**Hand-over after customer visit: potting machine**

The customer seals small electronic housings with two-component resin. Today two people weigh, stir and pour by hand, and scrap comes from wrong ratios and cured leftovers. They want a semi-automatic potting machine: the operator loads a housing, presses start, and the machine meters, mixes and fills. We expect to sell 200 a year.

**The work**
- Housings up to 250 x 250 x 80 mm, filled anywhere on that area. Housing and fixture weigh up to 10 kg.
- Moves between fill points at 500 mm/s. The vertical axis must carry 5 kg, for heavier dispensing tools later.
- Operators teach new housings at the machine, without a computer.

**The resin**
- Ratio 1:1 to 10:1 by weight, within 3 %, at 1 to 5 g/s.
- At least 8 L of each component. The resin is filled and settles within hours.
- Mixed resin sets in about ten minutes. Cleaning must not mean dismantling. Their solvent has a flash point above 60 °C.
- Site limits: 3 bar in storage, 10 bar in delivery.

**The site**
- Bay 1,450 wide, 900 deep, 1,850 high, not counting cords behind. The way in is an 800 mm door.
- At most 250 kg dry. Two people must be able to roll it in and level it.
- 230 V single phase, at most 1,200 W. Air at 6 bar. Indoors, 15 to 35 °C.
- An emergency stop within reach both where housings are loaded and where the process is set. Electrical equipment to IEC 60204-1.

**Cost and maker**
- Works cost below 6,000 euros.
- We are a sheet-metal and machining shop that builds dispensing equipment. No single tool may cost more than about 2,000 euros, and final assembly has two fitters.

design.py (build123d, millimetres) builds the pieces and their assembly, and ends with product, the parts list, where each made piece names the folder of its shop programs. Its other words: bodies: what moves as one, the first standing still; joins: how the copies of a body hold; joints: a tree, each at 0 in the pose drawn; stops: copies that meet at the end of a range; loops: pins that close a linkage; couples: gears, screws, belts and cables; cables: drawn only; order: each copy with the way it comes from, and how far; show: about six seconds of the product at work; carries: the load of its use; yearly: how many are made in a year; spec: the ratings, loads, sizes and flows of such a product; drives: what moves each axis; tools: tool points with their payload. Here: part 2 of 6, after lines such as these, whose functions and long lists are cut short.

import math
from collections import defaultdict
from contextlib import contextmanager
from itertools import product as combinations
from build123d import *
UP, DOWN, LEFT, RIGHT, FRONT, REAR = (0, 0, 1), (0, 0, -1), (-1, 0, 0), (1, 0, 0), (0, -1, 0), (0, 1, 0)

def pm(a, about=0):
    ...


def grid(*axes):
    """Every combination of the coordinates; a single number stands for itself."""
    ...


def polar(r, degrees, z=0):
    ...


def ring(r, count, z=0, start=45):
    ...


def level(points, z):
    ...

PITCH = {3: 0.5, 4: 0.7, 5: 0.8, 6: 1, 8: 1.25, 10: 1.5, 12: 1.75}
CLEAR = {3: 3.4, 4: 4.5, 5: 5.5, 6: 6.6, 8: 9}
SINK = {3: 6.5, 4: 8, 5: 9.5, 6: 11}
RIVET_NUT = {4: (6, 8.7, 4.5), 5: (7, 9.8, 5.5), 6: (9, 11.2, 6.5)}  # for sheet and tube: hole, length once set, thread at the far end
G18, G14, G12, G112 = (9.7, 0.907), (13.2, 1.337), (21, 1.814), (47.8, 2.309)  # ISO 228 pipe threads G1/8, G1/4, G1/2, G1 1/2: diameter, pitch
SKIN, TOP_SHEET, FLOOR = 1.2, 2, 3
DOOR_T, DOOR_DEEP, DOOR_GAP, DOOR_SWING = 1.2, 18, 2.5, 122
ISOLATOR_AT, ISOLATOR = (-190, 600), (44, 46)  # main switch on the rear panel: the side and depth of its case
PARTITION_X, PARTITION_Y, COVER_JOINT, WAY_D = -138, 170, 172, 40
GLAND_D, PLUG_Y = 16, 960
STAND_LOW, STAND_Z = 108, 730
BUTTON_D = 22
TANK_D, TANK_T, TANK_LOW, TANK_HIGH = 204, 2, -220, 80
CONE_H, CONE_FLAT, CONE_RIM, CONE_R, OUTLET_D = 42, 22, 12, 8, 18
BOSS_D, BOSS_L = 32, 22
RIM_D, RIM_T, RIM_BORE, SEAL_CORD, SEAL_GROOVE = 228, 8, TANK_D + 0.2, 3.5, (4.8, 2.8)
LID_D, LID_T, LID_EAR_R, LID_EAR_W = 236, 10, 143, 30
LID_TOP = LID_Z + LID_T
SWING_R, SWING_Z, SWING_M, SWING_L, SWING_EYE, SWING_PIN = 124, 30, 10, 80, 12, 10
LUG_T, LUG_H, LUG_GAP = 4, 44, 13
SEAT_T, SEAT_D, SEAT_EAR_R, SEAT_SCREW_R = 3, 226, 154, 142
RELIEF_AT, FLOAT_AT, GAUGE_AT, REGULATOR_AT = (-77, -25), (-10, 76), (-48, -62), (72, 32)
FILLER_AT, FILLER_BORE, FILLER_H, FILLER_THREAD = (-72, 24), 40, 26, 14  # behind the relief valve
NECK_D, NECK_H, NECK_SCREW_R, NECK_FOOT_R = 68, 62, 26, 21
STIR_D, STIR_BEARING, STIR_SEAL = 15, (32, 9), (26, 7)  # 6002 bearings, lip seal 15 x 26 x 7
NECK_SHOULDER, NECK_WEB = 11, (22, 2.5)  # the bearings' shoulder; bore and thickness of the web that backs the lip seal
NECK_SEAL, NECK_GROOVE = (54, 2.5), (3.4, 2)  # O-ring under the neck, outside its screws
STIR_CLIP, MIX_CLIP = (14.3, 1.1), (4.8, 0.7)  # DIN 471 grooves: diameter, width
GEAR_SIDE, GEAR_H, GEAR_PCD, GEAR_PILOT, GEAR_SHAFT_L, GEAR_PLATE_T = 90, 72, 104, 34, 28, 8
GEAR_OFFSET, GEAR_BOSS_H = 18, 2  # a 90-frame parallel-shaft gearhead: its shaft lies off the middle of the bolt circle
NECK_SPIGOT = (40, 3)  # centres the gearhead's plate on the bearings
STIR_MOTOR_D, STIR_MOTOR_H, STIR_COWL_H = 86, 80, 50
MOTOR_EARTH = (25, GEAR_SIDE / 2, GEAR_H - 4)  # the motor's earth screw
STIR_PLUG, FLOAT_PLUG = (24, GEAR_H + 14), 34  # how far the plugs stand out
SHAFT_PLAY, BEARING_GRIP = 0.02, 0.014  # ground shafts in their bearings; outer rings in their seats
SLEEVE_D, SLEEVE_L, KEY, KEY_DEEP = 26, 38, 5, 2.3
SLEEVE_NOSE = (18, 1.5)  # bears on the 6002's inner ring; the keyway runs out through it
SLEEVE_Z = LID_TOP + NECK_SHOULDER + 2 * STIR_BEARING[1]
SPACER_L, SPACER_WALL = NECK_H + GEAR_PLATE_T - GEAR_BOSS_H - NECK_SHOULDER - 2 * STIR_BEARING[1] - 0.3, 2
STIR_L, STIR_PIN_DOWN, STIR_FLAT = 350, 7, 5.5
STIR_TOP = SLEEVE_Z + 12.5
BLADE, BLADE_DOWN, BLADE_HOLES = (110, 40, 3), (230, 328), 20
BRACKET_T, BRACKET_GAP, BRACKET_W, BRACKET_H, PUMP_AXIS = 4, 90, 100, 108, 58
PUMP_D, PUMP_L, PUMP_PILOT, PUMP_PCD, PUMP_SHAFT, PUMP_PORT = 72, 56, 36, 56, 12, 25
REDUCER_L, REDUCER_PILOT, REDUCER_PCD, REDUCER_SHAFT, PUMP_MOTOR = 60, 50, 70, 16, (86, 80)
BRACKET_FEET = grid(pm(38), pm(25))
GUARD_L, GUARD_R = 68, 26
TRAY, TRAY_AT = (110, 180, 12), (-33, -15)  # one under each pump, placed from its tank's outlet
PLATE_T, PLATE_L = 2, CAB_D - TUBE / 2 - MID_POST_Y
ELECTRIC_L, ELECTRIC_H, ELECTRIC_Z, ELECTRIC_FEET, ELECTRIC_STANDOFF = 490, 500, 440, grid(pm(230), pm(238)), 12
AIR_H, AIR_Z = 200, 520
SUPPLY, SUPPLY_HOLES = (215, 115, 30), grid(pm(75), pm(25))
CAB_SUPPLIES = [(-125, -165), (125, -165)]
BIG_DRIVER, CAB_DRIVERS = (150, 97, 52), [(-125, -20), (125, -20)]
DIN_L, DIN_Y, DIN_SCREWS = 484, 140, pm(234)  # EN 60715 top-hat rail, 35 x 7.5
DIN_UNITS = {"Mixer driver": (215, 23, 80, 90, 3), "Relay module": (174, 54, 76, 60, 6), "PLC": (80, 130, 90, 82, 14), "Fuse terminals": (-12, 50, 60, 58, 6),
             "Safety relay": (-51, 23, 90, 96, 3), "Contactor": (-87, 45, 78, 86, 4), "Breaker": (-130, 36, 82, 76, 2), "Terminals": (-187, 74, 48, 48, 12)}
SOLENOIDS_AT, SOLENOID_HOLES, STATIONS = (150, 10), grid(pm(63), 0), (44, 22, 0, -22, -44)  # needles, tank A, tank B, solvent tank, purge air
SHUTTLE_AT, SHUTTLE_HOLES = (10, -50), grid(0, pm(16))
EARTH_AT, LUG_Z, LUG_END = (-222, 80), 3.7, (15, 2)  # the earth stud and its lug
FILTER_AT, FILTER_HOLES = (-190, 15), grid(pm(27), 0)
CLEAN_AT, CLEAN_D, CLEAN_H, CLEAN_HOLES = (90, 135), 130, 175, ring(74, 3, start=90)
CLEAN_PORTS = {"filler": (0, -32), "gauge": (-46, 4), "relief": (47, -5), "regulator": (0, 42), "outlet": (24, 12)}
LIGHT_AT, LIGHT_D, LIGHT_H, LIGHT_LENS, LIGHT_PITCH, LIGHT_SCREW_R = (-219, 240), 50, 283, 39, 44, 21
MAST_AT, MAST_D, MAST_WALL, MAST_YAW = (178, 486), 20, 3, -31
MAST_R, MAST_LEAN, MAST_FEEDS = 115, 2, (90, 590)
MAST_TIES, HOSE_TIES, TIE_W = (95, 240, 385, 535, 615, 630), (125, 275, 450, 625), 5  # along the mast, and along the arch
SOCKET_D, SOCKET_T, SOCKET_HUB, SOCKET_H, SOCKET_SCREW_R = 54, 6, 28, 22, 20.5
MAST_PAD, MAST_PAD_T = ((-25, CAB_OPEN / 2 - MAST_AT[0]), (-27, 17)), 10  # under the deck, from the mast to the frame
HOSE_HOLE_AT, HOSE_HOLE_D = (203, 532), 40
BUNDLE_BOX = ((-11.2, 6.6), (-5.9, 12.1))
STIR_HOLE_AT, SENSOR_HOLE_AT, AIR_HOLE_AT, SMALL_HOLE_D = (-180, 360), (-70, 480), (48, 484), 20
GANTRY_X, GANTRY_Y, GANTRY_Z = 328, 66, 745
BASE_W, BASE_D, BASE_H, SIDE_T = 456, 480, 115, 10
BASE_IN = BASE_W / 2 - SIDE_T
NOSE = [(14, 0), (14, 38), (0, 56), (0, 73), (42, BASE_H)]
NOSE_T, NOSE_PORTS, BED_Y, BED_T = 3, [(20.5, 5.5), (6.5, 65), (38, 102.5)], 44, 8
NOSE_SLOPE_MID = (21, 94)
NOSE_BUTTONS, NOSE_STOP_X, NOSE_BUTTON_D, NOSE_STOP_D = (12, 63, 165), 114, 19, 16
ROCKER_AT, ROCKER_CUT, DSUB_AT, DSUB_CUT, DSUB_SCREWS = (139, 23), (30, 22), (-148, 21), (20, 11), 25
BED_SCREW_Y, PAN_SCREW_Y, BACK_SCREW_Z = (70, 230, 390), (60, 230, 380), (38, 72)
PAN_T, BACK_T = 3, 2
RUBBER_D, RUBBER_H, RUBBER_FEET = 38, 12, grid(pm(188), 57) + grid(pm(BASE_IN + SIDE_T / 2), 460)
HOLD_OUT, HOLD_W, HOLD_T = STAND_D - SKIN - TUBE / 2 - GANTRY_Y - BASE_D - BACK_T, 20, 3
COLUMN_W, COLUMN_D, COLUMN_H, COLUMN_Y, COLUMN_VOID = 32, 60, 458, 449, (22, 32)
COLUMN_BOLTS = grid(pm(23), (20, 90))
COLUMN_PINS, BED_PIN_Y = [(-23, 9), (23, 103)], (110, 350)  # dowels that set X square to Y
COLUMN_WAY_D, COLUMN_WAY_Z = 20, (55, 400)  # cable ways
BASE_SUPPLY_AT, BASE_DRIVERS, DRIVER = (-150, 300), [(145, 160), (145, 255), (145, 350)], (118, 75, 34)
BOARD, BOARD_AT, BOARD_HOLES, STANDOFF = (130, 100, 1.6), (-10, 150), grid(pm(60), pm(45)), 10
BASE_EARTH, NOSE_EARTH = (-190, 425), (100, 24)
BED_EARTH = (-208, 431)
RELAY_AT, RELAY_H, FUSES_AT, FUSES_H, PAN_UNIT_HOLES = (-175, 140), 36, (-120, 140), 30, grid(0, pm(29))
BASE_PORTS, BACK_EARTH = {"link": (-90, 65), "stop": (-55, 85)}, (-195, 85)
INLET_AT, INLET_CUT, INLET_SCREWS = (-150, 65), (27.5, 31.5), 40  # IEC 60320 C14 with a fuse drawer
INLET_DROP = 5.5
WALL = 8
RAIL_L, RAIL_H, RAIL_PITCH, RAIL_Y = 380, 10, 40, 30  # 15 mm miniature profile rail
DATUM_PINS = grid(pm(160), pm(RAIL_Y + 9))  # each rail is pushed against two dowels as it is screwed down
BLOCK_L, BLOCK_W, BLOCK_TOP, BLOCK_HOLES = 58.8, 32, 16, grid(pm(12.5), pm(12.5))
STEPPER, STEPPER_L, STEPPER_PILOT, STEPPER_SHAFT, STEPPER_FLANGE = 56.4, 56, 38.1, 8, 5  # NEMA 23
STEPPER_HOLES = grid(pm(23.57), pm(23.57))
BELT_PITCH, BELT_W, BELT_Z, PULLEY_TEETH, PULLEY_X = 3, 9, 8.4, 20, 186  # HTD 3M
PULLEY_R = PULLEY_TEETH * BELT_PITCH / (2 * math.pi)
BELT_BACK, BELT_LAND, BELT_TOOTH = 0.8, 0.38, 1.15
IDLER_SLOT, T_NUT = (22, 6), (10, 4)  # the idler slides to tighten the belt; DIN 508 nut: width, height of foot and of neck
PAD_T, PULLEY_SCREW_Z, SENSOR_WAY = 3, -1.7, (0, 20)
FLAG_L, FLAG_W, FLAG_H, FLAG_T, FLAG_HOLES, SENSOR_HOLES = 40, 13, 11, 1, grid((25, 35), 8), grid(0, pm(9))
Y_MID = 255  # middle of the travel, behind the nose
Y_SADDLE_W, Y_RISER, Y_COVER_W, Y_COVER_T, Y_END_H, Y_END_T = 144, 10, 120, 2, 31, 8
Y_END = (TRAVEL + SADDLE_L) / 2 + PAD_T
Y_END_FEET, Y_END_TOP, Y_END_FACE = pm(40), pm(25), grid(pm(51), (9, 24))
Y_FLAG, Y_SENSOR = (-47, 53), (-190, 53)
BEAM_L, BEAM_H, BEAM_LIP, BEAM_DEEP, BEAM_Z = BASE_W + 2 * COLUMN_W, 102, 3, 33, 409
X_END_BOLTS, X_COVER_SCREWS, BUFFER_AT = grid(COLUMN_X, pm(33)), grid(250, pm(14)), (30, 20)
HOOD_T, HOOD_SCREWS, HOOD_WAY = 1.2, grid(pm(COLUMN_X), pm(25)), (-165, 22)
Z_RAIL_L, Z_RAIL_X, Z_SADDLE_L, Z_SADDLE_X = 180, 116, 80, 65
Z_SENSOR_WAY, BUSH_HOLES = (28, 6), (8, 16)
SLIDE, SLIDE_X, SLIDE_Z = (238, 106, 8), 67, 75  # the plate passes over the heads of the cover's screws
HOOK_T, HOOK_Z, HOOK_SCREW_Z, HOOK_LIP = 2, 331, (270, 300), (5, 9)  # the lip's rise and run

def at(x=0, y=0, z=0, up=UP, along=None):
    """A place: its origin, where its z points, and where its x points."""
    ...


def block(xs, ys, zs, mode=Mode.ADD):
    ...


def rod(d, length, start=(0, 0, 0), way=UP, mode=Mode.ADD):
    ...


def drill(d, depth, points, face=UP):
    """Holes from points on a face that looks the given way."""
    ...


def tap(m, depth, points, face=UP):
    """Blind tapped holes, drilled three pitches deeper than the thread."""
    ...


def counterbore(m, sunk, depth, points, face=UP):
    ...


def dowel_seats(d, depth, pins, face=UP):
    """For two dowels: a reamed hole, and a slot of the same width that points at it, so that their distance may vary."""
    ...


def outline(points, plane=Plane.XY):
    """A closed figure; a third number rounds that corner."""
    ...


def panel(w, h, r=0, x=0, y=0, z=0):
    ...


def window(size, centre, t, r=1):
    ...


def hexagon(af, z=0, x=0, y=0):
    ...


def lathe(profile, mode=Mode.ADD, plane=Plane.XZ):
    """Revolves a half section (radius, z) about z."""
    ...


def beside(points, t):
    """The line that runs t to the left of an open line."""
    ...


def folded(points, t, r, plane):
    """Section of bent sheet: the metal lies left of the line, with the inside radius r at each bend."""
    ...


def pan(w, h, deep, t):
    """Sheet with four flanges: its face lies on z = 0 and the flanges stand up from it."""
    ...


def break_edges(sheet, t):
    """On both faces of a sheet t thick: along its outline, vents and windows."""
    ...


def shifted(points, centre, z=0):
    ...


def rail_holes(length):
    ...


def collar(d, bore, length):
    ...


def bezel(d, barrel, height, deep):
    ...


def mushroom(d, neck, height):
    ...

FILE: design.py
CONE_LINE = [(OUTLET_D / 2, 0), (CONE_FLAT, 0), (TANK_D / 2, CONE_H - CONE_RIM), (TANK_D / 2, CONE_H)]


def make_tank_bottom():
    with BuildPart() as bottom:
        revolve(folded(CONE_LINE, TANK_T, CONE_R, Plane.XZ), Axis.Z)
    return bottom.part


def make_tank_boss():  # takes a G1/2 valve
    with BuildPart() as boss:
        lathe([(G12[0] / 2, 0), (BOSS_D / 2 - 1, 0), (BOSS_D / 2, 1), (BOSS_D / 2, BOSS_L), (G12[0] / 2, BOSS_L)])
    return boss.part


def make_tank_rim():
    """Its rebate and the shell's edge make the O-ring's groove."""
    a, b, floor = RIM_BORE / 2, TANK_D / 2 + SEAL_GROOVE[0], RIM_T - SEAL_GROOVE[1]
    with BuildPart() as rim:
        lathe([(a, 0), (RIM_D / 2, 0), (RIM_D / 2, RIM_T), (b, RIM_T), (b, floor), (a, floor)])
    return rim.part


def eared_disc(d, reach, width):
    with BuildSketch() as disc:
        Circle(d / 2)
        for angle in (45, 135):
            RectangleRounded(2 * reach, width, 4, rotation=angle)
        fillet([v for v in disc.vertices() if abs(math.hypot(v.X, v.Y) - d / 2) < 0.01 and min(abs(v.X), abs(v.Y)) > 1], 4)
    return disc.sketch


def make_tank_seat():
    """Ring that carries the tank on the deck."""
    with BuildPart() as seat:
        extrude(eared_disc(SEAT_D, SEAT_EAR_R, LID_EAR_W), SEAT_T)
        break_edges(seat, SEAT_T)
        drill(TANK_D + 0.4, SEAT_T, [(0, 0, SEAT_T)])
        drill(CLEAR[5], SEAT_T, ring(SEAT_SCREW_R, 4, SEAT_T))
    return seat.part


def make_tank_lug():
    """A rib from the seat to the rim, so that the bolt's pull doesn't bend the shell."""
    root, rib = math.sqrt((TANK_D / 2) ** 2 - (LUG_GAP / 2) ** 2) - SWING_R, RIM_D / 2 - 1 - SWING_R
    with BuildPart() as lug:
        extrude(outline([(root, SEAT_T - SWING_Z), (-2, SEAT_T - SWING_Z), (12, -8, 6), (12, LUG_H - SWING_Z, 10), (rib, LUG_H - SWING_Z, 4), (rib, TANK_HIGH - SWING_Z), (root, TANK_HIGH - SWING_Z)]), LUG_T)
        drill(SWING_PIN, LUG_T, [(0, 0, LUG_T)])
    return lug.part


def tank_lid(stirred):
    with BuildPart() as lid:
        extrude(eared_disc(LID_D, LID_EAR_R, LID_EAR_W), LID_T)
        with BuildSketch():
            with PolarLocations(SWING_R + 15, 4, 45):
                SlotCenterToCenter(30, SWING_M + 1)
        extrude(amount=LID_T, mode=Mode.SUBTRACT)
        break_edges(lid, LID_T)
        drill(G14[0], LID_T, level([RELIEF_AT, GAUGE_AT, REGULATOR_AT, FLOAT_AT], LID_T))
        drill(FILLER_BORE, LID_T, [(*FILLER_AT, LID_T)])
        if stirred:
            drill(STIR_D + 3, LID_T, [(0, 0, LID_T)])
            drill(CLEAR[6], LID_T, ring(NECK_FOOT_R, 4, LID_T))
            a, (wide, deep) = NECK_SEAL[0] / 2, NECK_GROOVE
            lathe([(a, LID_T - deep), (a + wide, LID_T - deep), (a + wide, LID_T), (a, LID_T)], Mode.SUBTRACT)
    return lid.part


def make_lid_a():
    return tank_lid(True)


def make_lid_b():
    return tank_lid(False)


def make_filler_nipple():
    return collar(G112[0], FILLER_BORE, FILLER_H)


def make_filler_cap():
    """Its flat seal lies on z = 0; a hole through the thread lets any pressure off before the cap comes free."""
    with BuildPart() as cap:
        lathe([(G112[0] / 2, -FILLER_THREAD), (27, -FILLER_THREAD), (27, 6, 2), (0, 6), (0, 0), (G112[0] / 2, 0)])
        with Locations((0, 0, -4)):
            with PolarLocations(27, 6):
                Box(3, 5, 14)
        drill(2, 4, [polar(27, 30, -9)], polar(1, 30))
    return cap.part


def o_ring(bore, cord):
    with BuildPart() as seal:
        Torus((bore + cord) / 2, cord / 2)
    return seal.part


def make_lid_seal():
    return o_ring(TANK_D + 1, SEAL_CORD)


def make_swing_bolt():  # DIN 444
    with BuildPart() as bolt:
        rod(20, SWING_EYE, (0, -SWING_EYE / 2, 0), REAR)
        rod(SWING_M, SWING_L)
        drill(SWING_PIN + 0.2, SWING_EYE, [(0, SWING_EYE / 2, 0)], REAR)
    return bolt.part


def make_eye_nut():
    with BuildPart() as nut:
        lathe([(0, 0), (12, 0), (12, 4), (9, 15), (0, 15)])
        with Locations(at(0, 0, 31, FRONT)):
            Torus(16.5, 4.5)
        drill(SWING_M, 14, [(0, 0, 0)], DOWN)
    return nut.part


def make_swing_pin():
    return collar(SWING_PIN, 6, LUG_GAP + 2 * LUG_T + 3)


def nipple(thread, length, af, height):  # pipe threads go in with anaerobic sealant, which is not drawn
    """A male pipe thread below z = 0 under a hexagon."""
    rod(thread[0], length, way=DOWN)
    extrude(hexagon(af), height)


def make_relief_valve():
    with BuildPart() as valve:
        nipple(G14, 9, 15, 7)
        rod(13, 18)
        rod(10, 28)
    return valve.part


def make_relief_cap():
    with BuildPart() as cap:
        lathe([(0, 28), (5, 28), (5, 18), (8, 18), (8, 29, 2), (4, 35), (0, 35)])
    return cap.part


def make_pressure_gauge():
    with BuildPart() as gauge:
        nipple(G14, 9, 14, 14)
        rod(42, 22, (0, 10, 33), FRONT)
        drill(37, 2, [(0, -12, 33)], FRONT)
    return gauge.part


def make_tank_regulator():
    with BuildPart() as regulator:
        nipple(G14, 9, 15, 26)
        extrude(panel(30, 36, 5, z=24), 32)
        rod(28, 20, (12, 0, 40), RIGHT)
        lathe([(0, 56), (6, 56), (6, 66), (0, 66)])
        rod(10, 12, (-15, 0, 40), LEFT)  # inlet elbow
        rod(10, 16, (-22, 0, 40), REAR)
        with Locations(at(32, 0, 40, RIGHT)):
            Cone(14, 12, 34, align=(Align.CENTER, Align.CENTER, Align.MIN))
    return regulator.part


def make_regulator_ring():
    with BuildPart() as lock:
        rod(35, 8, (24, 0, 40), RIGHT)
        drill(28, 8, [(32, 0, 40)], RIGHT)
    return lock.part


def make_level_float():  # screwed in from below
    with BuildPart() as switch:
        nipple(G14, 14, 17, 5)
        rod(8, 270)
        rod(10, FLOAT_PLUG, way=DOWN)
        lathe([(0, 228), (14, 228, 8), (14, 258, 8), (0, 258)])
    return switch.part


def make_bottom_valve():
    with BuildPart() as valve:
        nipple(G12, 12, 25, 46)
        rod(10, 22, (0, 0, 20), FRONT)
        block(pm(4), (-28, -22), pm(22, 20))
        lathe([(0, 46), (9, 46), (9, 52), (7, 52), (7, 70), (0, 70)])
        drill(10, 82, [(0, 0, 70)])
    return valve.part


# ================================================================ stirrer
def make_stirrer_neck():
    """The lip seal goes in from below, so that the tank's pressure seats it on the web."""
    bearing, free, seal, deep, web = (STIR_BEARING[0] - BEARING_GRIP) / 2, STIR_BEARING[0] / 2 + 0.2, STIR_SEAL[0] / 2, STIR_SEAL[1], NECK_WEB[0] / 2
    top, spigot, crown = SLEEVE_Z - LID_TOP, (NECK_SPIGOT[0] - SHAFT_PLAY) / 2, NECK_H + NECK_SPIGOT[1] - 0.5
    with BuildPart() as neck:
        lathe([(seal + 0.5, 0), (NECK_D / 2 - 0.5, 0), (NECK_D / 2, 0.5), (NECK_D / 2, NECK_H - 0.5), (NECK_D / 2 - 0.5, NECK_H),
               (spigot, NECK_H), (spigot, crown - 0.5), (spigot - 0.5, crown), (free + 0.5, crown), (free, crown - 0.5),
               (free, top), (bearing, top - 1), (bearing, NECK_SHOULDER), (bearing - 2, NECK_SHOULDER), (bearing - 2, deep + NECK_WEB[1]),
               (web, deep + NECK_WEB[1]), (web, deep), (seal, deep), (seal, 1)])
        tap(6, 12, ring(NECK_FOOT_R, 4), DOWN)
        tap(6, 12, ring(NECK_SCREW_R, 4, NECK_H))
    return neck.part


def make_neck_spacer():  # keeps the bearings down against the tank's pressure on the shaft
    return collar(STIR_BEARING[0], STIR_BEARING[0] - 2 * SPACER_WALL, SPACER_L)


def make_neck_seal():
    return o_ring(*NECK_SEAL)


def circlip(groove, outside):
    with BuildPart() as clip:
        rod(outside, groove[1] - 0.1)
        drill(groove[0], groove[1], [(0, 0, groove[1])])
        block((0, outside), pm(0.06 * outside), (0, groove[1]), Mode.SUBTRACT)
    return clip.part


def make_stirrer_circlip():
    return circlip(STIR_CLIP, 18.7)


def gearhead_holes(z):
    return shifted(ring(GEAR_PCD / 2, 4), (0, GEAR_OFFSET), z)


def make_gearhead_plate():
    """The seats of the neck's spigot and of the gearhead's boss are bored together."""
    with BuildPart() as plate:
        extrude(panel(GEAR_SIDE, GEAR_SIDE, 5, y=GEAR_OFFSET), GEAR_PLATE_T)
        drill(GEAR_PILOT, GEAR_PLATE_T, [(0, 0, 0)], DOWN)
        drill(*NECK_SPIGOT, [(0, 0, 0)], DOWN)
        counterbore(6, 4, GEAR_PLATE_T, ring(NECK_SCREW_R, 4, GEAR_PLATE_T))
        drill(CLEAR[6], GEAR_PLATE_T, gearhead_holes(GEAR_PLATE_T))
    return plate.part


def make_stirrer_motor():
    cowl = GEAR_H + STIR_MOTOR_H
    with BuildPart() as motor:
        extrude(panel(GEAR_SIDE, GEAR_SIDE, 5), GEAR_H - 9)
        extrude(panel(GEAR_SIDE - 2, GEAR_SIDE - 2, 5), GEAR_H - 8)
        extrude(panel(GEAR_SIDE, GEAR_SIDE, 5, z=GEAR_H - 8), 8)
        rod(STIR_MOTOR_D, cowl)
        extrude(outline([(a * p, b * q, 3) for (a, b), order in zip(((1, 1), (-1, 1), (-1, -1), (1, -1)), (1, -1, 1, -1)) for p, q in ((45, 30), (30, 45))[::order]], Plane.XY.offset(cowl)), STIR_COWL_H)
        fillet(motor.edges().group_by(Axis.Z)[-1], 2)
        for way in (FRONT, REAR, LEFT, RIGHT):
            rod(7, 47, (0, 0, cowl + 10), way)
        with Locations((0, 0, cowl + STIR_COWL_H)):
            with PolarLocations(24, 12):
                Box(22, 5, 4, mode=Mode.SUBTRACT)
        rod(18, STIR_MOTOR_D / 2 + STIR_PLUG[0], (0, 0, STIR_PLUG[1]), REAR)
        rod(GEAR_PILOT - SHAFT_PLAY, GEAR_BOSS_H, (0, -GEAR_OFFSET, 0), DOWN)
        drill(STIR_D + 0.2, 12, [(0, -GEAR_OFFSET, -GEAR_BOSS_H)], DOWN)
        drill(6, 14, ring(GEAR_PCD / 2, 4), DOWN)
        drill(4, 8, [MOTOR_EARTH], REAR)
    return motor.part


def make_stirrer_motor_shaft():
    with BuildPart() as shaft:
        r = (STIR_D - 2 * SHAFT_PLAY) / 2
        lathe([(0, -GEAR_SHAFT_L), (r - 0.5, -GEAR_SHAFT_L), (r, 0.5 - GEAR_SHAFT_L), (r, 9.9), (0, 9.9)])
        block((0, r + 2), pm(KEY / 2 - SHAFT_PLAY), (2 - GEAR_SHAFT_L, -6))
    return shaft.part


def make_stirrer_sleeve():
    with BuildPart() as sleeve:
        nose, high = SLEEVE_NOSE[0] / 2, SLEEVE_NOSE[1]
        lathe([(STIR_D / 2, 0), (nose, 0), (nose, high), (SLEEVE_D / 2, high), (SLEEVE_D / 2, SLEEVE_L - 0.5), (SLEEVE_D / 2 - 0.5, SLEEVE_L), (STIR_D / 2, SLEEVE_L)])
        block((0, STIR_D / 2 + KEY_DEEP), pm(KEY / 2), (0, SLEEVE_L), Mode.SUBTRACT)
        drill(4, SLEEVE_D, [(0, SLEEVE_D / 2, STIR_TOP - STIR_PIN_DOWN - SLEEVE_Z)], REAR)
    return sleeve.part


def clip_groove(groove, top):
    d, w = groove
    lathe([(d / 2, top - w), (d, top - w), (d, top), (d / 2, top)], Mode.SUBTRACT)


def make_stirrer_shaft():  # hangs down from z = 0
    r = (STIR_D - SHAFT_PLAY) / 2
    with BuildPart() as shaft:
        lathe([(0, -STIR_L), (r - 1, -STIR_L), (r, 1 - STIR_L), (r, -0.5), (r - 0.5, 0), (0, 0)], plane=Plane.YZ)
        clip_groove(STIR_CLIP, LID_TOP + NECK_SHOULDER - STIR_TOP)
        drill(4, STIR_D, [(0, STIR_D / 2, -STIR_PIN_DOWN)], REAR)
        for z in BLADE_DOWN:
            block(pm(STIR_D), (STIR_FLAT, STIR_D), pm(BLADE[1] / 2 + 0.2, -z), Mode.SUBTRACT)
            drill(5, STIR_D, grid(0, STIR_FLAT, pm(BLADE_HOLES / 2, -z)), REAR)
    return shaft.part


def make_stirrer_blade():
    w, h, t = BLADE
    with BuildPart() as blade:
        extrude(folded([(-w / 2, -14), (-w / 2 + 24, 0), (w / 2 - 24, 0), (w / 2, 14)], t, t, Plane.XZ), h / 2, both=True)
        drill(CLEAR[5], t, grid(0, pm(BLADE_HOLES / 2), t))
    return blade.part


def make_sleeve_pin():
    return collar(4, 2.4, SLEEVE_D - 2)


def bearing_ring(bore, outside, width, outer):
    step = (outside - bore) * 0.32
    return collar(outside, bore + step + 0.2, width) if outer else collar(bore + step, bore, width)


def make_stirrer_bearing_outer():
    return bearing_ring(STIR_D, *STIR_BEARING, True)


def make_stirrer_bearing_inner():
    return bearing_ring(STIR_D, *STIR_BEARING, False)


def lip_seal(bore, outside, width):  # open toward the pressure below it; oversize when free, drawn as fitted
    with BuildPart() as seal:
        lathe([(outside / 2, 0), (outside / 2, width), (bore / 2 + 0.5, width), (bore / 2, width * 0.3), (bore / 2 + 0.7, width * 0.2), (bore / 2 + 1.1, width * 0.7), (outside / 2 - 0.7, width * 0.7), (outside / 2 - 0.7, 0)])
    return seal.part


def make_stirrer_seal():
    return lip_seal(STIR_D, *STIR_SEAL)


# ================================================================ pumps
def make_pump_bracket():
    span = BRACKET_GAP + 2 * BRACKET_T
    top = BRACKET_H - PUMP_AXIS
    with BuildPart() as bracket:
        extrude(folded([(top, span), (-PUMP_AXIS, span), (-PUMP_AXIS, 0), (top, 0)], BRACKET_T, BRACKET_T, Plane.YZ), BRACKET_W / 2, both=True)
        drill(PUMP_PILOT + 0.3, BRACKET_T, [(0, 0, BRACKET_T)])
        drill(CLEAR[6], BRACKET_T, ring(PUMP_PCD / 2, 4, BRACKET_T))
        drill(SINK[6], BRACKET_T, ring(REDUCER_PCD / 2, 4, BRACKET_T, 0))  # lets the reducer's screws and the driver through
        drill(REDUCER_PILOT + 0.3, BRACKET_T, [(0, 0, span)])
        drill(CLEAR[6], BRACKET_T, ring(REDUCER_PCD / 2, 4, span, 0))
        drill(CLEAR[6], BRACKET_T, [(a, -PUMP_AXIS, span / 2 + b) for a, b in BRACKET_FEET], FRONT)
    return bracket.part


def make_gear_pump():
    """Three plates round the gears, with hose tails for suction (up) and delivery, and the cap of the bypass valve."""
    with BuildPart() as pump:
        for z, length in ((0, 17.5), (-18, 14), (-32.5, PUMP_L - 32.5)):
            rod(PUMP_D, length, (0, 0, z), DOWN)
        rod(PUMP_D - 2, PUMP_L, way=DOWN)
        rod(PUMP_PILOT, 3)
        rod(14, 60, (0, 0, -PUMP_PORT), REAR)
        rod(24, 44, (0, 0, -PUMP_PORT), REAR)
        rod(9, 58, (0, 0, -PUMP_PORT), LEFT)
        rod(17, 46, (0, 0, -PUMP_PORT), LEFT)
        rod(20, 52, (0, 0, -PUMP_PORT), RIGHT)
        drill(PUMP_SHAFT + 0.1, 20, [(0, 0, 3)])
        drill(CLEAR[6], PUMP_L, ring(PUMP_PCD / 2, 4))
    return pump.part


def keyed_shaft(d, start, length, key):
    with BuildPart() as shaft:
        rod(d, length, (0, 0, start))
        block((0, d / 2 + 1.5), pm(key / 2), (start + length - 22, start + length - 2))
    return shaft.part


def make_gear_pump_shaft():
    return keyed_shaft(PUMP_SHAFT, -16.9, 58, 4)


def make_pump_reducer():
    side = PUMP_MOTOR[0]
    with BuildPart() as reducer:
        rod(80, REDUCER_L, way=DOWN)
        extrude(panel(side, side, 6, z=-REDUCER_L), 14)
        rod(REDUCER_PILOT, 3)
        drill(REDUCER_SHAFT + 0.1, 20, [(0, 0, 3)])
        drill(6, 12, ring(REDUCER_PCD / 2, 4, start=0))
    return reducer.part


def make_pump_motor():  # NEMA 34
    side, length = PUMP_MOTOR
    with BuildPart() as motor:
        block(pm(side / 2), pm(side / 2), (-REDUCER_L - length, -REDUCER_L))
        chamfer(motor.edges().filter_by(Axis.Z), 8)
    return motor.part


def make_pump_reducer_shaft():
    return keyed_shaft(REDUCER_SHAFT, -16.9, 58, 5)


def make_jaw_coupling():
    with BuildPart() as coupling:
        lathe([(0, 0), (20, 0), (20, 25), (18, 25), (18, 37), (20, 37), (20, 62), (0, 62)])
        drill(PUMP_SHAFT, 24, [(0, 0, 0)], DOWN)
        drill(REDUCER_SHAFT, 24, [(0, 0, 62)])
        block((0, PUMP_SHAFT / 2 + 1.8), pm(2), (0, 24), Mode.SUBTRACT)
        block((0, REDUCER_SHAFT / 2 + 2.3), pm(2.5), (38, 62), Mode.SUBTRACT)
    return coupling.part


def make_coupling_guard():
    """Stands on the bracket's two front screws, and shuts the coupling off from the door."""
    foot, reach, start = BRACKET_T - PUMP_AXIS, BRACKET_W / 2 - 2, BRACKET_T + (BRACKET_GAP - GUARD_L) / 2
    with BuildPart() as guard:
        extrude(folded([(-reach, foot), (-GUARD_R, foot), (-GUARD_R, GUARD_R), (GUARD_R, GUARD_R), (GUARD_R, -GUARD_R / 2)], SKIN, SKIN, Plane.XY.offset(start)), GUARD_L)
        drill(CLEAR[6], SKIN, [(a, foot, BRACKET_T + BRACKET_GAP / 2 + b) for a, b in BRACKET_FEET[:2]], FRONT)
    return guard.part


def make_drip_tray():  # its corners are welded shut after bending; drawn open
    with BuildPart() as tray:
        pan(*TRAY, DOOR_T)
    return tray.part


# ================================================================ electrics and air
def driver_holes(size):
    return grid(pm(size[0] / 2 - 4), pm(size[1] / 2 - 15))


def air_plate_screws(z):
    return grid(pm(PLATE_L / 2), pm(AIR_H / 2 - 20), z)


def make_electrical_plate():
    with BuildPart() as plate:
        extrude(panel(ELECTRIC_L, ELECTRIC_H, 4), PLATE_T)
        drill(CLEAR[5], PLATE_T, level(ELECTRIC_FEET, PLATE_T))
        for place in CAB_SUPPLIES:
            drill(CLEAR[4], PLATE_T, shifted(SUPPLY_HOLES, place, PLATE_T))
        for place in CAB_DRIVERS:
            drill(RIVET_NUT[4][0], PLATE_T, shifted(driver_holes(BIG_DRIVER)[::3], place, PLATE_T))
        drill(RIVET_NUT[4][0], PLATE_T, grid(DIN_SCREWS, DIN_Y, PLATE_T))
        drill(CLEAR[4], PLATE_T, [(*EARTH_AT, PLATE_T)])
    return plate.part


def make_plate_standoff():  # ISO 13918 IT
    return collar(10, 5, ELECTRIC_STANDOFF)


def air_unit_screws(z):
    return shifted(SOLENOID_HOLES, SOLENOIDS_AT, z), shifted(FILTER_HOLES, FILTER_AT, z) + shifted(SHUTTLE_HOLES, SHUTTLE_AT, z)


def make_air_plate():
    with BuildPart() as plate:
        extrude(panel(PLATE_L + 30, AIR_H, 4), PLATE_T)
        drill(CLEAR[5], PLATE_T, air_plate_screws(PLATE_T))
        drill(RIVET_NUT[4][0], PLATE_T, sum(air_unit_screws(PLATE_T), []))
    return plate.part


def make_power_supply():
    l, w, h = SUPPLY
    with BuildPart() as supply:
        block(pm(l / 2), pm(w / 2), (0, h))
        block((l / 2 - 17, l / 2), pm(w / 2 - 2), (16, h), Mode.SUBTRACT)
        with Locations((-10, 0, h)):
            with GridLocations(14, 1, 12, 1):
                Box(4, w - 24, 2, mode=Mode.SUBTRACT)
        drill(4, 5, level(SUPPLY_HOLES, 0), DOWN)
    return supply.part


def stepper_driver(size):
    l, w, h = size
    with BuildPart() as driver:
        block(pm(l / 2), pm(w / 2), (0, 3))
        block(pm(l / 2 - 9), (-w / 2, w / 2 - 10), (0, h))
        block(pm(l / 2 - 16), (0, w / 2), (0, 18))
        drill(CLEAR[4], 3, level(driver_holes(size), 3))
    return driver.part


def make_pump_driver():
    return stepper_driver(BIG_DRIVER)


def make_axis_driver():
    return stepper_driver(DRIVER)


def make_din_rail():
    with BuildPart() as rail:
        extrude(outline([(-17.5, 7.5), (-17.5, 6.5), (-13.5, 6.5), (-13.5, 0), (13.5, 0), (13.5, 6.5), (17.5, 6.5), (17.5, 7.5), (12.5, 7.5), (12.5, 1), (-12.5, 1), (-12.5, 7.5)], Plane.YZ), DIN_L / 2, both=True)
        drill(CLEAR[4], 1, grid(DIN_SCREWS, 0, 1))
    return rail.part


def din_unit(name):
    """A case that clips over the rail's lips, with a row of terminals on each shoulder."""
    _, w, h, deep, ways = DIN_UNITS[name]
    with BuildPart() as case:
        block(pm(w / 2), pm(h / 2), (3, deep - 18))
        block(pm(w / 2), pm(h / 2 - 16), (3, deep))
        block(pm(w / 2), pm(17.5), (6.5, 7.5), Mode.SUBTRACT)
        block(pm(w / 2), pm(16.8), (3, 6.5), Mode.SUBTRACT)
        drill(4, 3, grid([(k + 0.5) * w / ways - w / 2 for k in range(ways)], pm(h / 2 - 8), deep - 18))
    return case.part


def make_plc():
    return din_unit("PLC")


def make_breaker():
    return din_unit("Breaker")


def make_contactor():
    return din_unit("Contactor")


def make_relay_module():
    return din_unit("Relay module")


def make_terminals():
    return din_unit("Terminals")


def make_fuse_terminals():
    return din_unit("Fuse terminals")


def make_safety_relay():
    return din_unit("Safety relay")


def make_mixer_driver():
    return din_unit("Mixer driver")


def make_isolator_plate():
    with BuildPart() as plate:
        extrude(panel(64, 64, 5), 4)
        rod(BUTTON_D, 16, way=DOWN)
    return plate.part


def make_isolator_knob():
    with BuildPart() as knob:
        rod(50, 10, (0, 0, 4))
        extrude(panel(12, 50, 5, z=4), 28)
        drill(8, 12, [(6, 14, 24)], RIGHT)
    return knob.part


def make_isolator_contacts():
    side, deep = ISOLATOR
    with BuildPart() as case:
        extrude(panel(side, side, 3), -deep)
        drill(BUTTON_D, 16, [(0, 0, 0)])
    return case.part


def make_cleaning_tank():
    r = CLEAN_D / 2
    with BuildPart() as tank:
        lathe([(0, 0), (r + 17, 0), (r + 17, 3), (r, 3), (r, CLEAN_H, 4), (0, CLEAN_H)])
        rod(G112[0], FILLER_H, (*CLEAN_PORTS["filler"], CLEAN_H))
        rod(10, 18, (*CLEAN_PORTS["outlet"], CLEAN_H))
        drill(FILLER_BORE, FILLER_H, [(*CLEAN_PORTS["filler"], CLEAN_H + FILLER_H)])
        drill(G14[0], 10, level([CLEAN_PORTS[name] for name in ("gauge", "relief", "regulator")], CLEAN_H))
        drill(CLEAR[5], 3, level(CLEAN_HOLES, 3))
    return tank.part


def make_solenoid_block():
    """The needles' valve has two outlets; the others have one, which they vent when off. All exhausts leave by one port."""
    with BuildPart() as valves:
        block(pm(69), pm(28), (0, 6))
        block(pm(57), pm(28), (0, 20))
        for x in STATIONS:
            block(pm(9, x), (-28, 28), (20, 47))
            block(pm(10, x), (28, 60), (22, 52))
            rod(10, 14, (x, -10, 47))
        rod(10, 14, (STATIONS[0], 10, 47))
        drill(CLEAR[4], 6, level(SOLENOID_HOLES, 6))
    return valves.part


def make_shuttle_valve():
    """Solvent comes in at one end and purge air at the other; the outlet stands up."""
    with BuildPart() as valve:
        block(pm(8), pm(22), (0, 3))
        block(pm(14), pm(9), (0, 21))
        rod(10, 48, (-24, 0, 12), RIGHT)
        rod(10, 30)
        drill(CLEAR[4], 3, level(SHUTTLE_HOLES, 3))
    return valve.part


def make_air_filter():
    with BuildPart() as unit:
        block(pm(34), pm(12), (0, 3))
        block(pm(20), pm(18), (0, 50))
        rod(36, 80, (0, -18, 30), FRONT)
        rod(28, 46, (0, 18, 30), REAR)
        rod(40, 20, (0, 0, 50))
        drill(CLEAR[4], 3, level(FILTER_HOLES, 3))
    return unit.part


def make_cable_gland():
    with BuildPart() as gland:
        nipple((GLAND_D, 1.5), 8, 19, 3.5)
        lathe([(0, 3.5), (7.6, 3.5), (7.6, 5.5), (10.6, 5.5), (10.6, 19), (7.6, 25), (0, 25)])
        drill(9, 33, [(0, 0, 25)])
    return gland.part


def make_air_inlet():
    with BuildPart() as union:
        nipple((GLAND_D, 1.5), 22, 19, 5)
        rod(14, 14)
        drill(8, 36, [(0, 0, 14)])
    return union.part


def make_exhaust_silencer():
    with BuildPart() as silencer:
        nipple((GLAND_D, 1.5), 22, 19, 5)
        lathe([(0, 5), (8, 5), (6, 28, 2), (0, 28)])
        drill(8, 20, [(0, 0, -22)], DOWN)
    return silencer.part


def make_mains_plug():
    """Lies on the floor, its pins toward +y."""
    with BuildPart() as plug:
        with Locations(at(0, 0, 18, REAR)):
            Cone(6, 18, 30, align=(Align.CENTER, Align.CENTER, Align.MIN))
        rod(36, 18, (0, 30, 18), REAR)
        for x in pm(9.5):
            rod(4.8, 19, (x, 48, 18), REAR)
    return plug.part


def grommet(hole, sheet):
    r = hole / 2
    with BuildPart() as part:
        lathe([(r - 2, -sheet - 1.5), (r + 2, -sheet - 1.5), (r + 2, -sheet), (r, -sheet), (r, 0), (r + 2, 0), (r + 2, 1.5), (r - 2, 1.5)])
    return part.part


def make_hose_grommet():
    return grommet(HOSE_HOLE_D, TOP_SHEET)


def make_cable_grommet():
    return grommet(SMALL_HOLE_D, TOP_SHEET)


def make_partition_grommet():
    return grommet(WAY_D, SKIN)


# ================================================================ stack light and mast
def lens_z(k):
    return LIGHT_H - 10 - LIGHT_LENS - k * LIGHT_PITCH


def make_stack_light():
    """Foot, folding knuckle, stem, and the case between the lenses."""
    r = LIGHT_D / 2
    with BuildPart() as light:
        lathe([(0, 0), (28, 0), (28, 5), (16, 5), (14, 24, 4), (11, 30), (11, 40), (0, 40)])
        rod(38, 34, (-17, 0, 54), RIGHT)
        lathe([(0, 66), (9, 66), (9, 90), (r, 90, 4), (r, lens_z(2)), (15, lens_z(2)), (15, LIGHT_H - 10), (r, LIGHT_H - 10), (r, LIGHT_H, 3), (0, LIGHT_H)])
        for k in (0, 1):
            rod(LIGHT_D, LIGHT_PITCH - LIGHT_LENS, (0, 0, lens_z(k)), DOWN)
        drill(CLEAR[4], 5, ring(LIGHT_SCREW_R, 3, 5, 0))
    return light.part


def make_light_lens():
    return collar(LIGHT_D, 30, LIGHT_LENS)


def mast_line():
    """The mast's centre line in its own xz plane: up, then a slight lean against the hoses' pull."""
    with BuildLine(Plane.XZ) as line:
        foot = Line((0, 0), (0, MAST_FEEDS[0]))
        bend = JernArc(foot @ 1, foot % 1, MAST_R, MAST_LEAN)
        Line(bend @ 1, bend @ 1 + (bend % 1) * MAST_FEEDS[1])
    return line.wire()


def make_mast():
    with BuildPart() as mast:
        with BuildSketch():
            Circle(MAST_D / 2)
            Circle(MAST_D / 2 - MAST_WALL, mode=Mode.SUBTRACT)
        sweep(path=mast_line())
    return mast.part


def mast_screws(z):
    return ring(SOCKET_SCREW_R, 3, z, 30)

def make_mast_socket():
    bore = MAST_D / 2 + 0.1
    with BuildPart() as socket:
        lathe([(bore, 0), (SOCKET_D / 2, 0), (SOCKET_D / 2, SOCKET_T), (SOCKET_HUB / 2, SOCKET_T), (SOCKET_HUB / 2, SOCKET_H), (bore, SOCKET_H)])
        drill(CLEAR[5], SOCKET_T, mast_screws(SOCKET_T))
    return socket.part


def make_mast_pad():
    (x0, x1), (y0, y1) = MAST_PAD
    with BuildPart() as pad:
        extrude(outline([(x0, y0, 5), (x1, y0), (x1, y1), (x0, y1, 5)]), MAST_PAD_T)
        drill(5, MAST_PAD_T, mast_screws(MAST_PAD_T))
    return pad.part


def cable_tie(loop, head):
    """A band round the corners of loop, with its head on the side toward +y."""
    with BuildPart() as tie:
        extrude(outline([(x + math.copysign(1.1, x), y + math.copysign(1.1, y), r + 1.1) for x, y, r in loop]), TIE_W)
        extrude(outline(loop), TIE_W, mode=Mode.SUBTRACT)
        block(pm(3.5, -3), (head + 0.5, head + 5.5), (-0.5, TIE_W + 0.5))
    return tie.part


def make_mast_tie():
    r = MAST_D / 2
    return cable_tie([(-18.7, -r, 14), (13.1, -r, r), (13.1, 17.4, 10), (-18.7, 17.4, 10)], 17.4)


def make_hose_tie():
    (x0, x1), (y0, y1) = BUNDLE_BOX
    return cable_tie([(x0, y0, 6), (x1, y0, 2), (x1, y1, 8), (x0, y1, 9)], y1)


def make_head_tie():
    """Round the hoses and the slide plate's lug."""
    (x0, x1), (y0, y1) = BUNDLE_BOX
    return cable_tie([(x0, y0, 6), (x1, y0, 2), (x1, y1 + SLIDE[2], 0), (x0, y1 + SLIDE[2], 0)], y1 + SLIDE[2])


# ================================================================ gantry base
def side_pins():
    """The pairs of dowels in a base side, by their diameter."""
    return {5: shifted(COLUMN_PINS, (COLUMN_Y, 0), SIDE_T), 4: grid(BED_PIN_Y, BASE_H - BED_T / 2, SIDE_T)}


def make_base_side():
    """Lies in its own xy plane: x toward the rear, y up."""
    with BuildPart() as side:
        extrude(outline([*NOSE, (BASE_D, BASE_H), (BASE_D, 0)]), SIDE_T)
        break_edges(side, SIDE_T)
        drill(CLEAR[4], SIDE_T, level(NOSE_PORTS, SIDE_T) + grid(BED_SCREW_Y, BASE_H - BED_T / 2, SIDE_T))
        drill(5, SIDE_T, shifted(COLUMN_BOLTS, (COLUMN_Y, 0), SIDE_T))
        drill(4, SIDE_T, [(RUBBER_FEET[0][1], BACK_SCREW_Z[0], SIDE_T)])  # for the front brackets
        for d, pins in side_pins().items():
            dowel_seats(d, SIDE_T, pins)
        drill(COLUMN_WAY_D, SIDE_T, [(COLUMN_Y, COLUMN_WAY_Z[0], SIDE_T)])
        tap(4, 9, grid((*PAN_SCREW_Y, RUBBER_FEET[-1][1]), 0, SIDE_T / 2), FRONT)
        tap(4, 7, grid(BASE_D, BACK_SCREW_Z, SIDE_T / 2), RIGHT)
    return side.part


def nose_section():
    skin = [*NOSE, (BED_Y, BASE_H)]
    with BuildSketch() as section:
        add(outline(skin + beside(skin, -NOSE_T)[::-1]))
        with Locations(*NOSE_PORTS):
            Circle(4.6)
            Circle((4 - PITCH[4]) / 2, mode=Mode.SUBTRACT)
    return section.sketch


SLOPE_UP = (0, -math.sqrt(0.5), math.sqrt(0.5))


def make_base_nose():
    face = Plane((0, NOSE[0][0], 0), x_dir=RIGHT, z_dir=FRONT)
    with BuildPart() as nose:
        extrude(Plane.YZ * nose_section(), BASE_IN, both=True)
        for way in (LEFT, RIGHT):
            drill(4, 10, [(way[0] * BASE_IN, *p) for p in NOSE_PORTS], way)
        drill(NOSE_BUTTON_D + 0.2, NOSE_T, [(x, *NOSE_SLOPE_MID) for x in NOSE_BUTTONS], SLOPE_UP)
        drill(NOSE_STOP_D + 0.2, NOSE_T, [(NOSE_STOP_X, *NOSE_SLOPE_MID)], SLOPE_UP)
        for size, centre in ((ROCKER_CUT, ROCKER_AT), (DSUB_CUT, DSUB_AT)):
            extrude(face * panel(*size, 2.5, *centre), -NOSE_T, mode=Mode.SUBTRACT)
        drill(3, NOSE_T, grid(pm(DSUB_SCREWS / 2, DSUB_AT[0]), NOSE[0][0], DSUB_AT[1]), FRONT)
    return nose.part


def axis_seat(sensor, pins_deep):
    """What a belt axis asks of the wall under it."""
    drill(3, WALL, grid(rail_holes(RAIL_L), pm(RAIL_Y), 0) + shifted(SENSOR_HOLES, sensor))
    drill(3, pins_deep, level(DATUM_PINS, 0))
    drill(STEPPER_PILOT + 0.1, WALL, [(PULLEY_X, 0, 0)])
    drill(4, WALL, shifted(STEPPER_HOLES, (PULLEY_X, 0)))
    window(IDLER_SLOT, (-PULLEY_X, 0), -WALL, 2.9)
    drill(BUSH_HOLES[0], WALL, [(sensor[0] + SENSOR_WAY[0], sensor[1] + SENSOR_WAY[1], 0)])


def bed_pins(way):
    return grid([y - Y_MID for y in BED_PIN_Y], way[1] * BASE_IN, -BED_T / 2)


def make_bed():
    """Top of the base and seat of the Y rails, in the Y axis' coordinates."""
    with BuildPart() as bed:
        block((BED_Y - Y_MID, BASE_D - Y_MID), pm(BASE_IN), (-BED_T, 0))
        axis_seat(Y_SENSOR, 6)
        drill(CLEAR[4], BED_T, grid(pm(Y_END + Y_END_T / 2), Y_END_FEET, 0) + [(BED_EARTH[1] - Y_MID, -BED_EARTH[0], 0)])
        for way in (FRONT, REAR):
            tap(4, 9, grid([y - Y_MID for y in BED_SCREW_Y], way[1] * BASE_IN, -BED_T / 2), way)
            drill(4, 9, bed_pins(way), way)
    return bed.part


def make_base_pan():
    with BuildPart() as sheet:
        extrude(panel(BASE_W, BASE_D - NOSE[0][0], 1, y=(BASE_D + NOSE[0][0]) / 2), PAN_T)
        drill(CLEAR[4], PAN_T, grid(pm(BASE_IN + SIDE_T / 2), PAN_SCREW_Y, PAN_T) + level(RUBBER_FEET[2:], PAN_T))
        drill(CLEAR[4], PAN_T, shifted([p[::-1] for p in SUPPLY_HOLES], BASE_SUPPLY_AT, PAN_T))
        drill(CLEAR[3], PAN_T, shifted(BOARD_HOLES, BOARD_AT, PAN_T))
        drill(RIVET_NUT[4][0], PAN_T, level(RUBBER_FEET[:2], PAN_T))
        drill(CLEAR[4], PAN_T, [(*BASE_EARTH, PAN_T)])
        for place in BASE_DRIVERS:
            drill(RIVET_NUT[4][0], PAN_T, shifted(driver_holes(DRIVER)[::3], place, PAN_T))
        for place in (RELAY_AT, FUSES_AT):
            drill(RIVET_NUT[4][0], PAN_T, shifted(PAN_UNIT_HOLES, place, PAN_T))
        with BuildSketch():
            with Locations((0, 300)):
                with GridLocations(1, 14, 1, 8):
                    SlotOverall(100, 5)
        extrude(amount=PAN_T, mode=Mode.SUBTRACT)
    return sheet.part


def make_base_back():  # seen from behind
    with BuildPart() as back:
        extrude(panel(BASE_W, BASE_H + PAN_T, 1, y=(BASE_H - PAN_T) / 2), BACK_T)
        drill(CLEAR[4], BACK_T, grid(pm(BASE_IN + SIDE_T / 2), BACK_SCREW_Z, BACK_T))
        window(INLET_CUT, (-INLET_AT[0], INLET_AT[1] - INLET_DROP), BACK_T)
        drill(CLEAR[3], BACK_T, grid(pm(INLET_SCREWS / 2, -INLET_AT[0]), INLET_AT[1], BACK_T))
        drill(GLAND_D + 0.4, BACK_T, [(-x, z, BACK_T) for x, z in BASE_PORTS.values()])
        with BuildSketch():
            with Locations((-120, 60)):
                with GridLocations(12, 1, 10, 1):
                    SlotOverall(60, 4, rotation=90)
        extrude(amount=BACK_T, mode=Mode.SUBTRACT)
        break_edges(back, BACK_T)
    return back.part


def make_rubber_foot():
    with BuildPart() as foot:
        lathe([(2.25, 0), (RUBBER_D / 2, 0), (RUBBER_D / 2 - 2, -RUBBER_H, 2), (5, -RUBBER_H), (5, -5), (2.25, -5)])
    return foot.part


def make_gantry_bracket():
    """y up from the base's underside, z outward from its wall; the slot lets the rubber feet settle."""
    foot = STAND_Z - GANTRY_Z
    with BuildPart() as bracket:
        extrude(folded([(foot, HOLD_OUT + 10), (foot, 0), (BACK_SCREW_Z[0] + 10, 0)], HOLD_T, HOLD_T, Plane.YZ), HOLD_W / 2, both=True)
        window((CLEAR[4], CLEAR[4] + 2), (0, BACK_SCREW_Z[0]), HOLD_T, 2.2)
        drill(CLEAR[5], HOLD_T, [(0, foot + HOLD_T, HOLD_OUT)], REAR)
    return bracket.part


def make_nose_button():
    with BuildPart() as button:
        lathe([(0, -26), (8, -26), (8, -16), (NOSE_BUTTON_D / 2, -16), (NOSE_BUTTON_D / 2, 0), (11, 0), (11, 0.8), (9.5, 2), (7.6, 2), (7.6, 1), (7.2, 1), (7.2, 2.3), (0, 2.3)])
    return button.part


def hex_nut(m, af, height):
    with BuildPart() as nut:
        extrude(hexagon(af), height)
        drill(m, height, [(0, 0, height)])
    return nut.part


def make_nose_button_nut():
    return hex_nut(NOSE_BUTTON_D, 22, 3)


def make_gantry_stop():
    return bezel(24, NOSE_STOP_D, 6, 28)


def make_gantry_stop_mushroom():
    return mushroom(30, 15, 19)


def make_ring_nut():
    return hex_nut(GLAND_D, 20, 4)


def make_power_switch():
    w, h = ROCKER_CUT
    with BuildPart() as switch:
        extrude(panel(w + 2, h + 3, 1), 2)
        extrude(panel(w - 0.2, h - 0.2, 2.5), -24)
        for s in (-1, 1):
            extrude(outline([(s * (w / 2 - 1), -NOSE_T), (s * (w / 2 + 0.4), -NOSE_T), (s * (w / 2 - 0.1), -NOSE_T - 8), (s * (w / 2 - 1), -NOSE_T - 8)], Plane.XZ), 4, both=True)
    return switch.part


def make_power_rocker():
    with BuildPart() as rocker:
        extrude(outline([(-11, 2), (11, 2), (11, 3), (0, 4), (-11, 7.5)], Plane.XZ), 8, both=True)
    return rocker.part


def make_pendant_socket():  # D-sub 9
    with BuildPart() as socket:
        extrude(panel(31, 12.5, 1.5), 0.8)
        extrude(panel(DSUB_CUT[0] - 1, DSUB_CUT[1] - 1, 2.5), -12)
        drill(3.1, 0.8, grid(pm(DSUB_SCREWS / 2), 0, 0.8))
    return socket.part


def make_pendant_socket_insert():
    with BuildPart() as insert:
        extrude(outline([(-7.4, -3.9, 2), (7.4, -3.9, 2), (8.8, 3.9, 2), (-8.8, 3.9, 2)], Plane.XY.offset(0.8)), 6)
        drill(1.1, 4, grid([2.77 * k for k in range(-2, 3)], 1.42, 6.8) + grid([2.77 * (k + 0.5) for k in range(-2, 2)], -1.42, 6.8))
    return insert.part


def make_mains_inlet():
    with BuildPart() as inlet:
        extrude(panel(INLET_SCREWS + 9, INLET_CUT[1] + 3, 5, y=-INLET_DROP), 3)
        extrude(panel(INLET_CUT[0] - 0.4, INLET_CUT[1] - 0.4, 1, y=-INLET_DROP), -26)
        extrude(panel(24, 8, 1, y=-15, z=3), 1)
        extrude(outline([(-12, -8, 2), (12, -8, 2), (12, 3), (7, 8), (-7, 8), (-12, 3)], Plane.XY.offset(3)), -16, mode=Mode.SUBTRACT)
        for x, y in ((-7, -2), (7, -2), (0, 2)):
            block(pm(1, x), pm(2, y), (-13, -1))
        drill(CLEAR[3], 3, grid(pm(INLET_SCREWS / 2), 0, 3))
    return inlet.part


def make_inlet_connector():  # IEC 60320 C13
    with BuildPart() as connector:
        extrude(outline([(-11.9, -7.9, 2), (11.9, -7.9, 2), (11.9, 2.95), (6.95, 7.9), (-6.95, 7.9), (-11.9, 2.95)], Plane.XY.offset(-13)), 44)
        rod(12, 18, (0, 0, 31))
        for x, y in ((-7, -2), (7, -2), (0, 2)):
            block(pm(1, x), pm(2, y), (-13, 0), Mode.SUBTRACT)
    return connector.part


def make_motion_board():
    with BuildPart() as board:
        extrude(panel(*BOARD[:2]), BOARD[2])
        drill(3.2, BOARD[2], level(BOARD_HOLES, BOARD[2]))
    return board.part


def make_board_standoff():
    return hex_nut(3, 5.5, STANDOFF)


def pan_unit(w, h):
    """A case on a flange with two holes."""
    with BuildPart() as case:
        block(pm(10), pm(35), (0, 3))
        block(pm(w / 2), pm(23), (0, h))
        drill(CLEAR[4], 3, level(PAN_UNIT_HOLES, 3))
    return case.part


def make_power_relay():
    return pan_unit(34, RELAY_H)


def make_fuse_block():
    return pan_unit(44, FUSES_H)


def column_section():
    with BuildSketch() as section:
        RectangleRounded(COLUMN_W, COLUMN_D, 1)
        RectangleRounded(*COLUMN_VOID, 3, mode=Mode.SUBTRACT)
    return section.sketch


def column_pins(inner):
    """Mouths of the dowel holes toward the base's side, and toward the beam."""
    return [(inner[0] * COLUMN_W / 2, y, z) for y, z in COLUMN_PINS], [(0, -COLUMN_D / 2, BEAM_Z)]


def column(outer):
    inner = (-outer[0], 0, 0)
    with BuildPart() as post:
        extrude(column_section(), COLUMN_H)
        counterbore(5, 6, COLUMN_W, [(outer[0] * COLUMN_W / 2, y, z) for y, z in COLUMN_BOLTS], outer)
        drill(COLUMN_WAY_D, (COLUMN_W - COLUMN_VOID[0]) / 2, grid(inner[0] * COLUMN_W / 2, 0, COLUMN_WAY_Z), inner)
        for mouths, face in zip(column_pins(inner), (inner, FRONT)):
            drill(5, 10, mouths, face)
        tap(5, 10, [(0, -COLUMN_D / 2, BEAM_Z + z) for _, z in X_END_BOLTS], FRONT)
        tap(4, 8, [(0, COLUMN_D / 2, BEAM_Z + z) for _, z in HOOD_SCREWS[:2]], REAR)
        tap(4, 7, grid(0, pm(COLUMN_BOLTS[-1][0]), COLUMN_H))
        if outer == RIGHT:
            tap(4, 8, grid(0, -COLUMN_D / 2, HOOK_SCREW_Z), FRONT)
    return post.part


def make_column_left():
    return column(LEFT)


def make_column_right():
    return column(RIGHT)


def make_column_cap():
    with BuildPart() as cap:
        extrude(panel(COLUMN_W, COLUMN_D, 1), BACK_T)
        drill(CLEAR[4], BACK_T, grid(0, pm(COLUMN_BOLTS[-1][0]), BACK_T))
    return cap.part


# ================================================================ parts of the belt axes
def rail_section(play):
    half = [(7.5, -play), (7.5, 4.5), (6.3, 5.8), (6.3, 6.8), (7.5, 8), (7.5, RAIL_H + play)]
    return outline([(y + play, z) for y, z in half] + [(-y - play, z) for y, z in half[::-1]], Plane.YZ)


def profile_rail(length):
    with BuildPart() as rail:
        extrude(rail_section(0), length / 2, both=True)
        drill(6, 4.5, grid(rail_holes(length), 0, RAIL_H))
        drill(3.5, RAIL_H, grid(rail_holes(length), 0, RAIL_H))
    return rail.part


def make_axis_rail():
    return profile_rail(RAIL_L)


def make_z_rail():
    return profile_rail(Z_RAIL_L)


def make_axis_block():
    with BuildPart() as carriage:
        block(pm(21.7), pm(BLOCK_W / 2), (4, BLOCK_TOP))
        block(pm(BLOCK_L / 2), pm(BLOCK_W / 2 - 0.5), (4, BLOCK_TOP - 0.6))
        extrude(rail_section(0.1), BLOCK_L / 2, both=True, mode=Mode.SUBTRACT)
        drill(3, 4, level(BLOCK_HOLES, BLOCK_TOP))
    return carriage.part


def make_z_block():
    return make_axis_block()


def stepper_slice(top, length):
    """A length of the motor's body, relieved at the corners for the screw heads."""
    a, b = STEPPER / 2, STEPPER_HOLES[-1][0] - 4.8
    corner = [(a, b), (b, b, 4), (b, a)]
    turns = ((1, 1, 1), (-1, 1, -1), (-1, -1, 1), (1, -1, -1))
    extrude(outline([(sx * p[0], sy * p[1], *p[2:]) for sx, sy, order in turns for p in corner[::order]], Plane.XY.offset(top)), -length)


def stepper_caps(brake):
    with BuildPart() as caps:
        extrude(panel(STEPPER, STEPPER, 4), -STEPPER_FLANGE)
        rod(STEPPER_PILOT, 1.6)
        rod(30, STEPPER_L, way=DOWN)
        stepper_slice(14 - STEPPER_L, 14)
        if brake:
            rod(54, brake, (0, 0, -STEPPER_L), DOWN)
        drill(STEPPER_SHAFT + 0.1, STEPPER_L - 4, [(0, 0, 1.6)])
        drill(5.1, STEPPER_FLANGE, level(STEPPER_HOLES, 0))
    return caps.part


def make_axis_motor():
    return stepper_caps(0)


def make_z_motor():
    return stepper_caps(30)


def make_axis_motor_stator():
    with BuildPart() as stator:
        stepper_slice(-STEPPER_FLANGE, STEPPER_L - STEPPER_FLANGE - 14)
        drill(30, STEPPER_L, [(0, 0, 0)])
    return stator.part


def make_z_motor_stator():
    return make_axis_motor_stator()


def make_axis_motor_shaft():
    with BuildPart() as shaft:
        rod(STEPPER_SHAFT, 71.3, (0, 0, 21), DOWN)
        block((STEPPER_SHAFT / 2 - 0.5, STEPPER_SHAFT), pm(4), (3, 21), Mode.SUBTRACT)
    return shaft.part


def make_z_motor_shaft():
    return make_axis_motor_shaft()


def toothed_wheel():
    r, low, high = PULLEY_R - BELT_LAND, BELT_Z - 5.15, BELT_Z + 5.15
    points = []
    for k in range(PULLEY_TEETH):
        middle = (k + 0.5) * 360 / PULLEY_TEETH
        points += [polar(r - deep, middle + turn)[:2] for turn, deep in ((-6.9, 0), (-3.6, 1.28), (3.6, 1.28), (6.9, 0))]
    extrude(outline(points, Plane.XY.offset(low)), high - low)
    rod(23, 1.2, (0, 0, low), DOWN)
    rod(23, 1.2, (0, 0, high))


def make_drive_pulley():
    with BuildPart() as pulley:
        toothed_wheel()
        rod(16, 7.5, (0, 0, BELT_Z - 6.35), DOWN)
        drill(STEPPER_SHAFT, 30, [(0, 0, BLOCK_TOP)])
        drill(4, 5, [(8, 0, PULLEY_SCREW_Z)], RIGHT)
    return pulley.part


def make_idler_pulley():
    with BuildPart() as idler:
        toothed_wheel()
        drill(5.1, BLOCK_TOP, [(0, 0, BLOCK_TOP)])
        drill(8.4, 2.1, [(0, 0, BLOCK_TOP)])
    return idler.part


def make_idler_stud():
    with BuildPart() as stud:
        lathe([(0, -WALL - T_NUT[1]), (2.5, -WALL - T_NUT[1]), (2.5, 0), (5.5, 0), (5.5, 2), (2.5, 2), (2.5, 13.95), (4, 13.95), (4, 15), (0, 15)])
        extrude(hexagon(3, 15), -3, mode=Mode.SUBTRACT)
    return stud.part


def make_idler_nut():
    w, h = T_NUT
    with BuildPart() as nut:
        block(pm(w / 2), pm(w / 2), (-h, 0))
        block(pm(w / 2), pm(IDLER_SLOT[1] / 2 - 0.15), (0, h))
        drill(5, 2 * h, [(0, 0, h)])
    return nut.part


def belt_point(s, out):
    """The point s along the pitch line, clockwise from the top of the idler, and so far outside it."""
    half, r = 2 * PULLEY_X + math.pi * PULLEY_R, PULLEY_R + out
    sign, s = (1, s) if s < half else (-1, s - half)
    if s < 2 * PULLEY_X:
        return (sign * (s - PULLEY_X), sign * r)
    angle = (s - 2 * PULLEY_X) / PULLEY_R
    return (sign * (PULLEY_X + r * math.sin(angle)), sign * r * math.cos(angle))
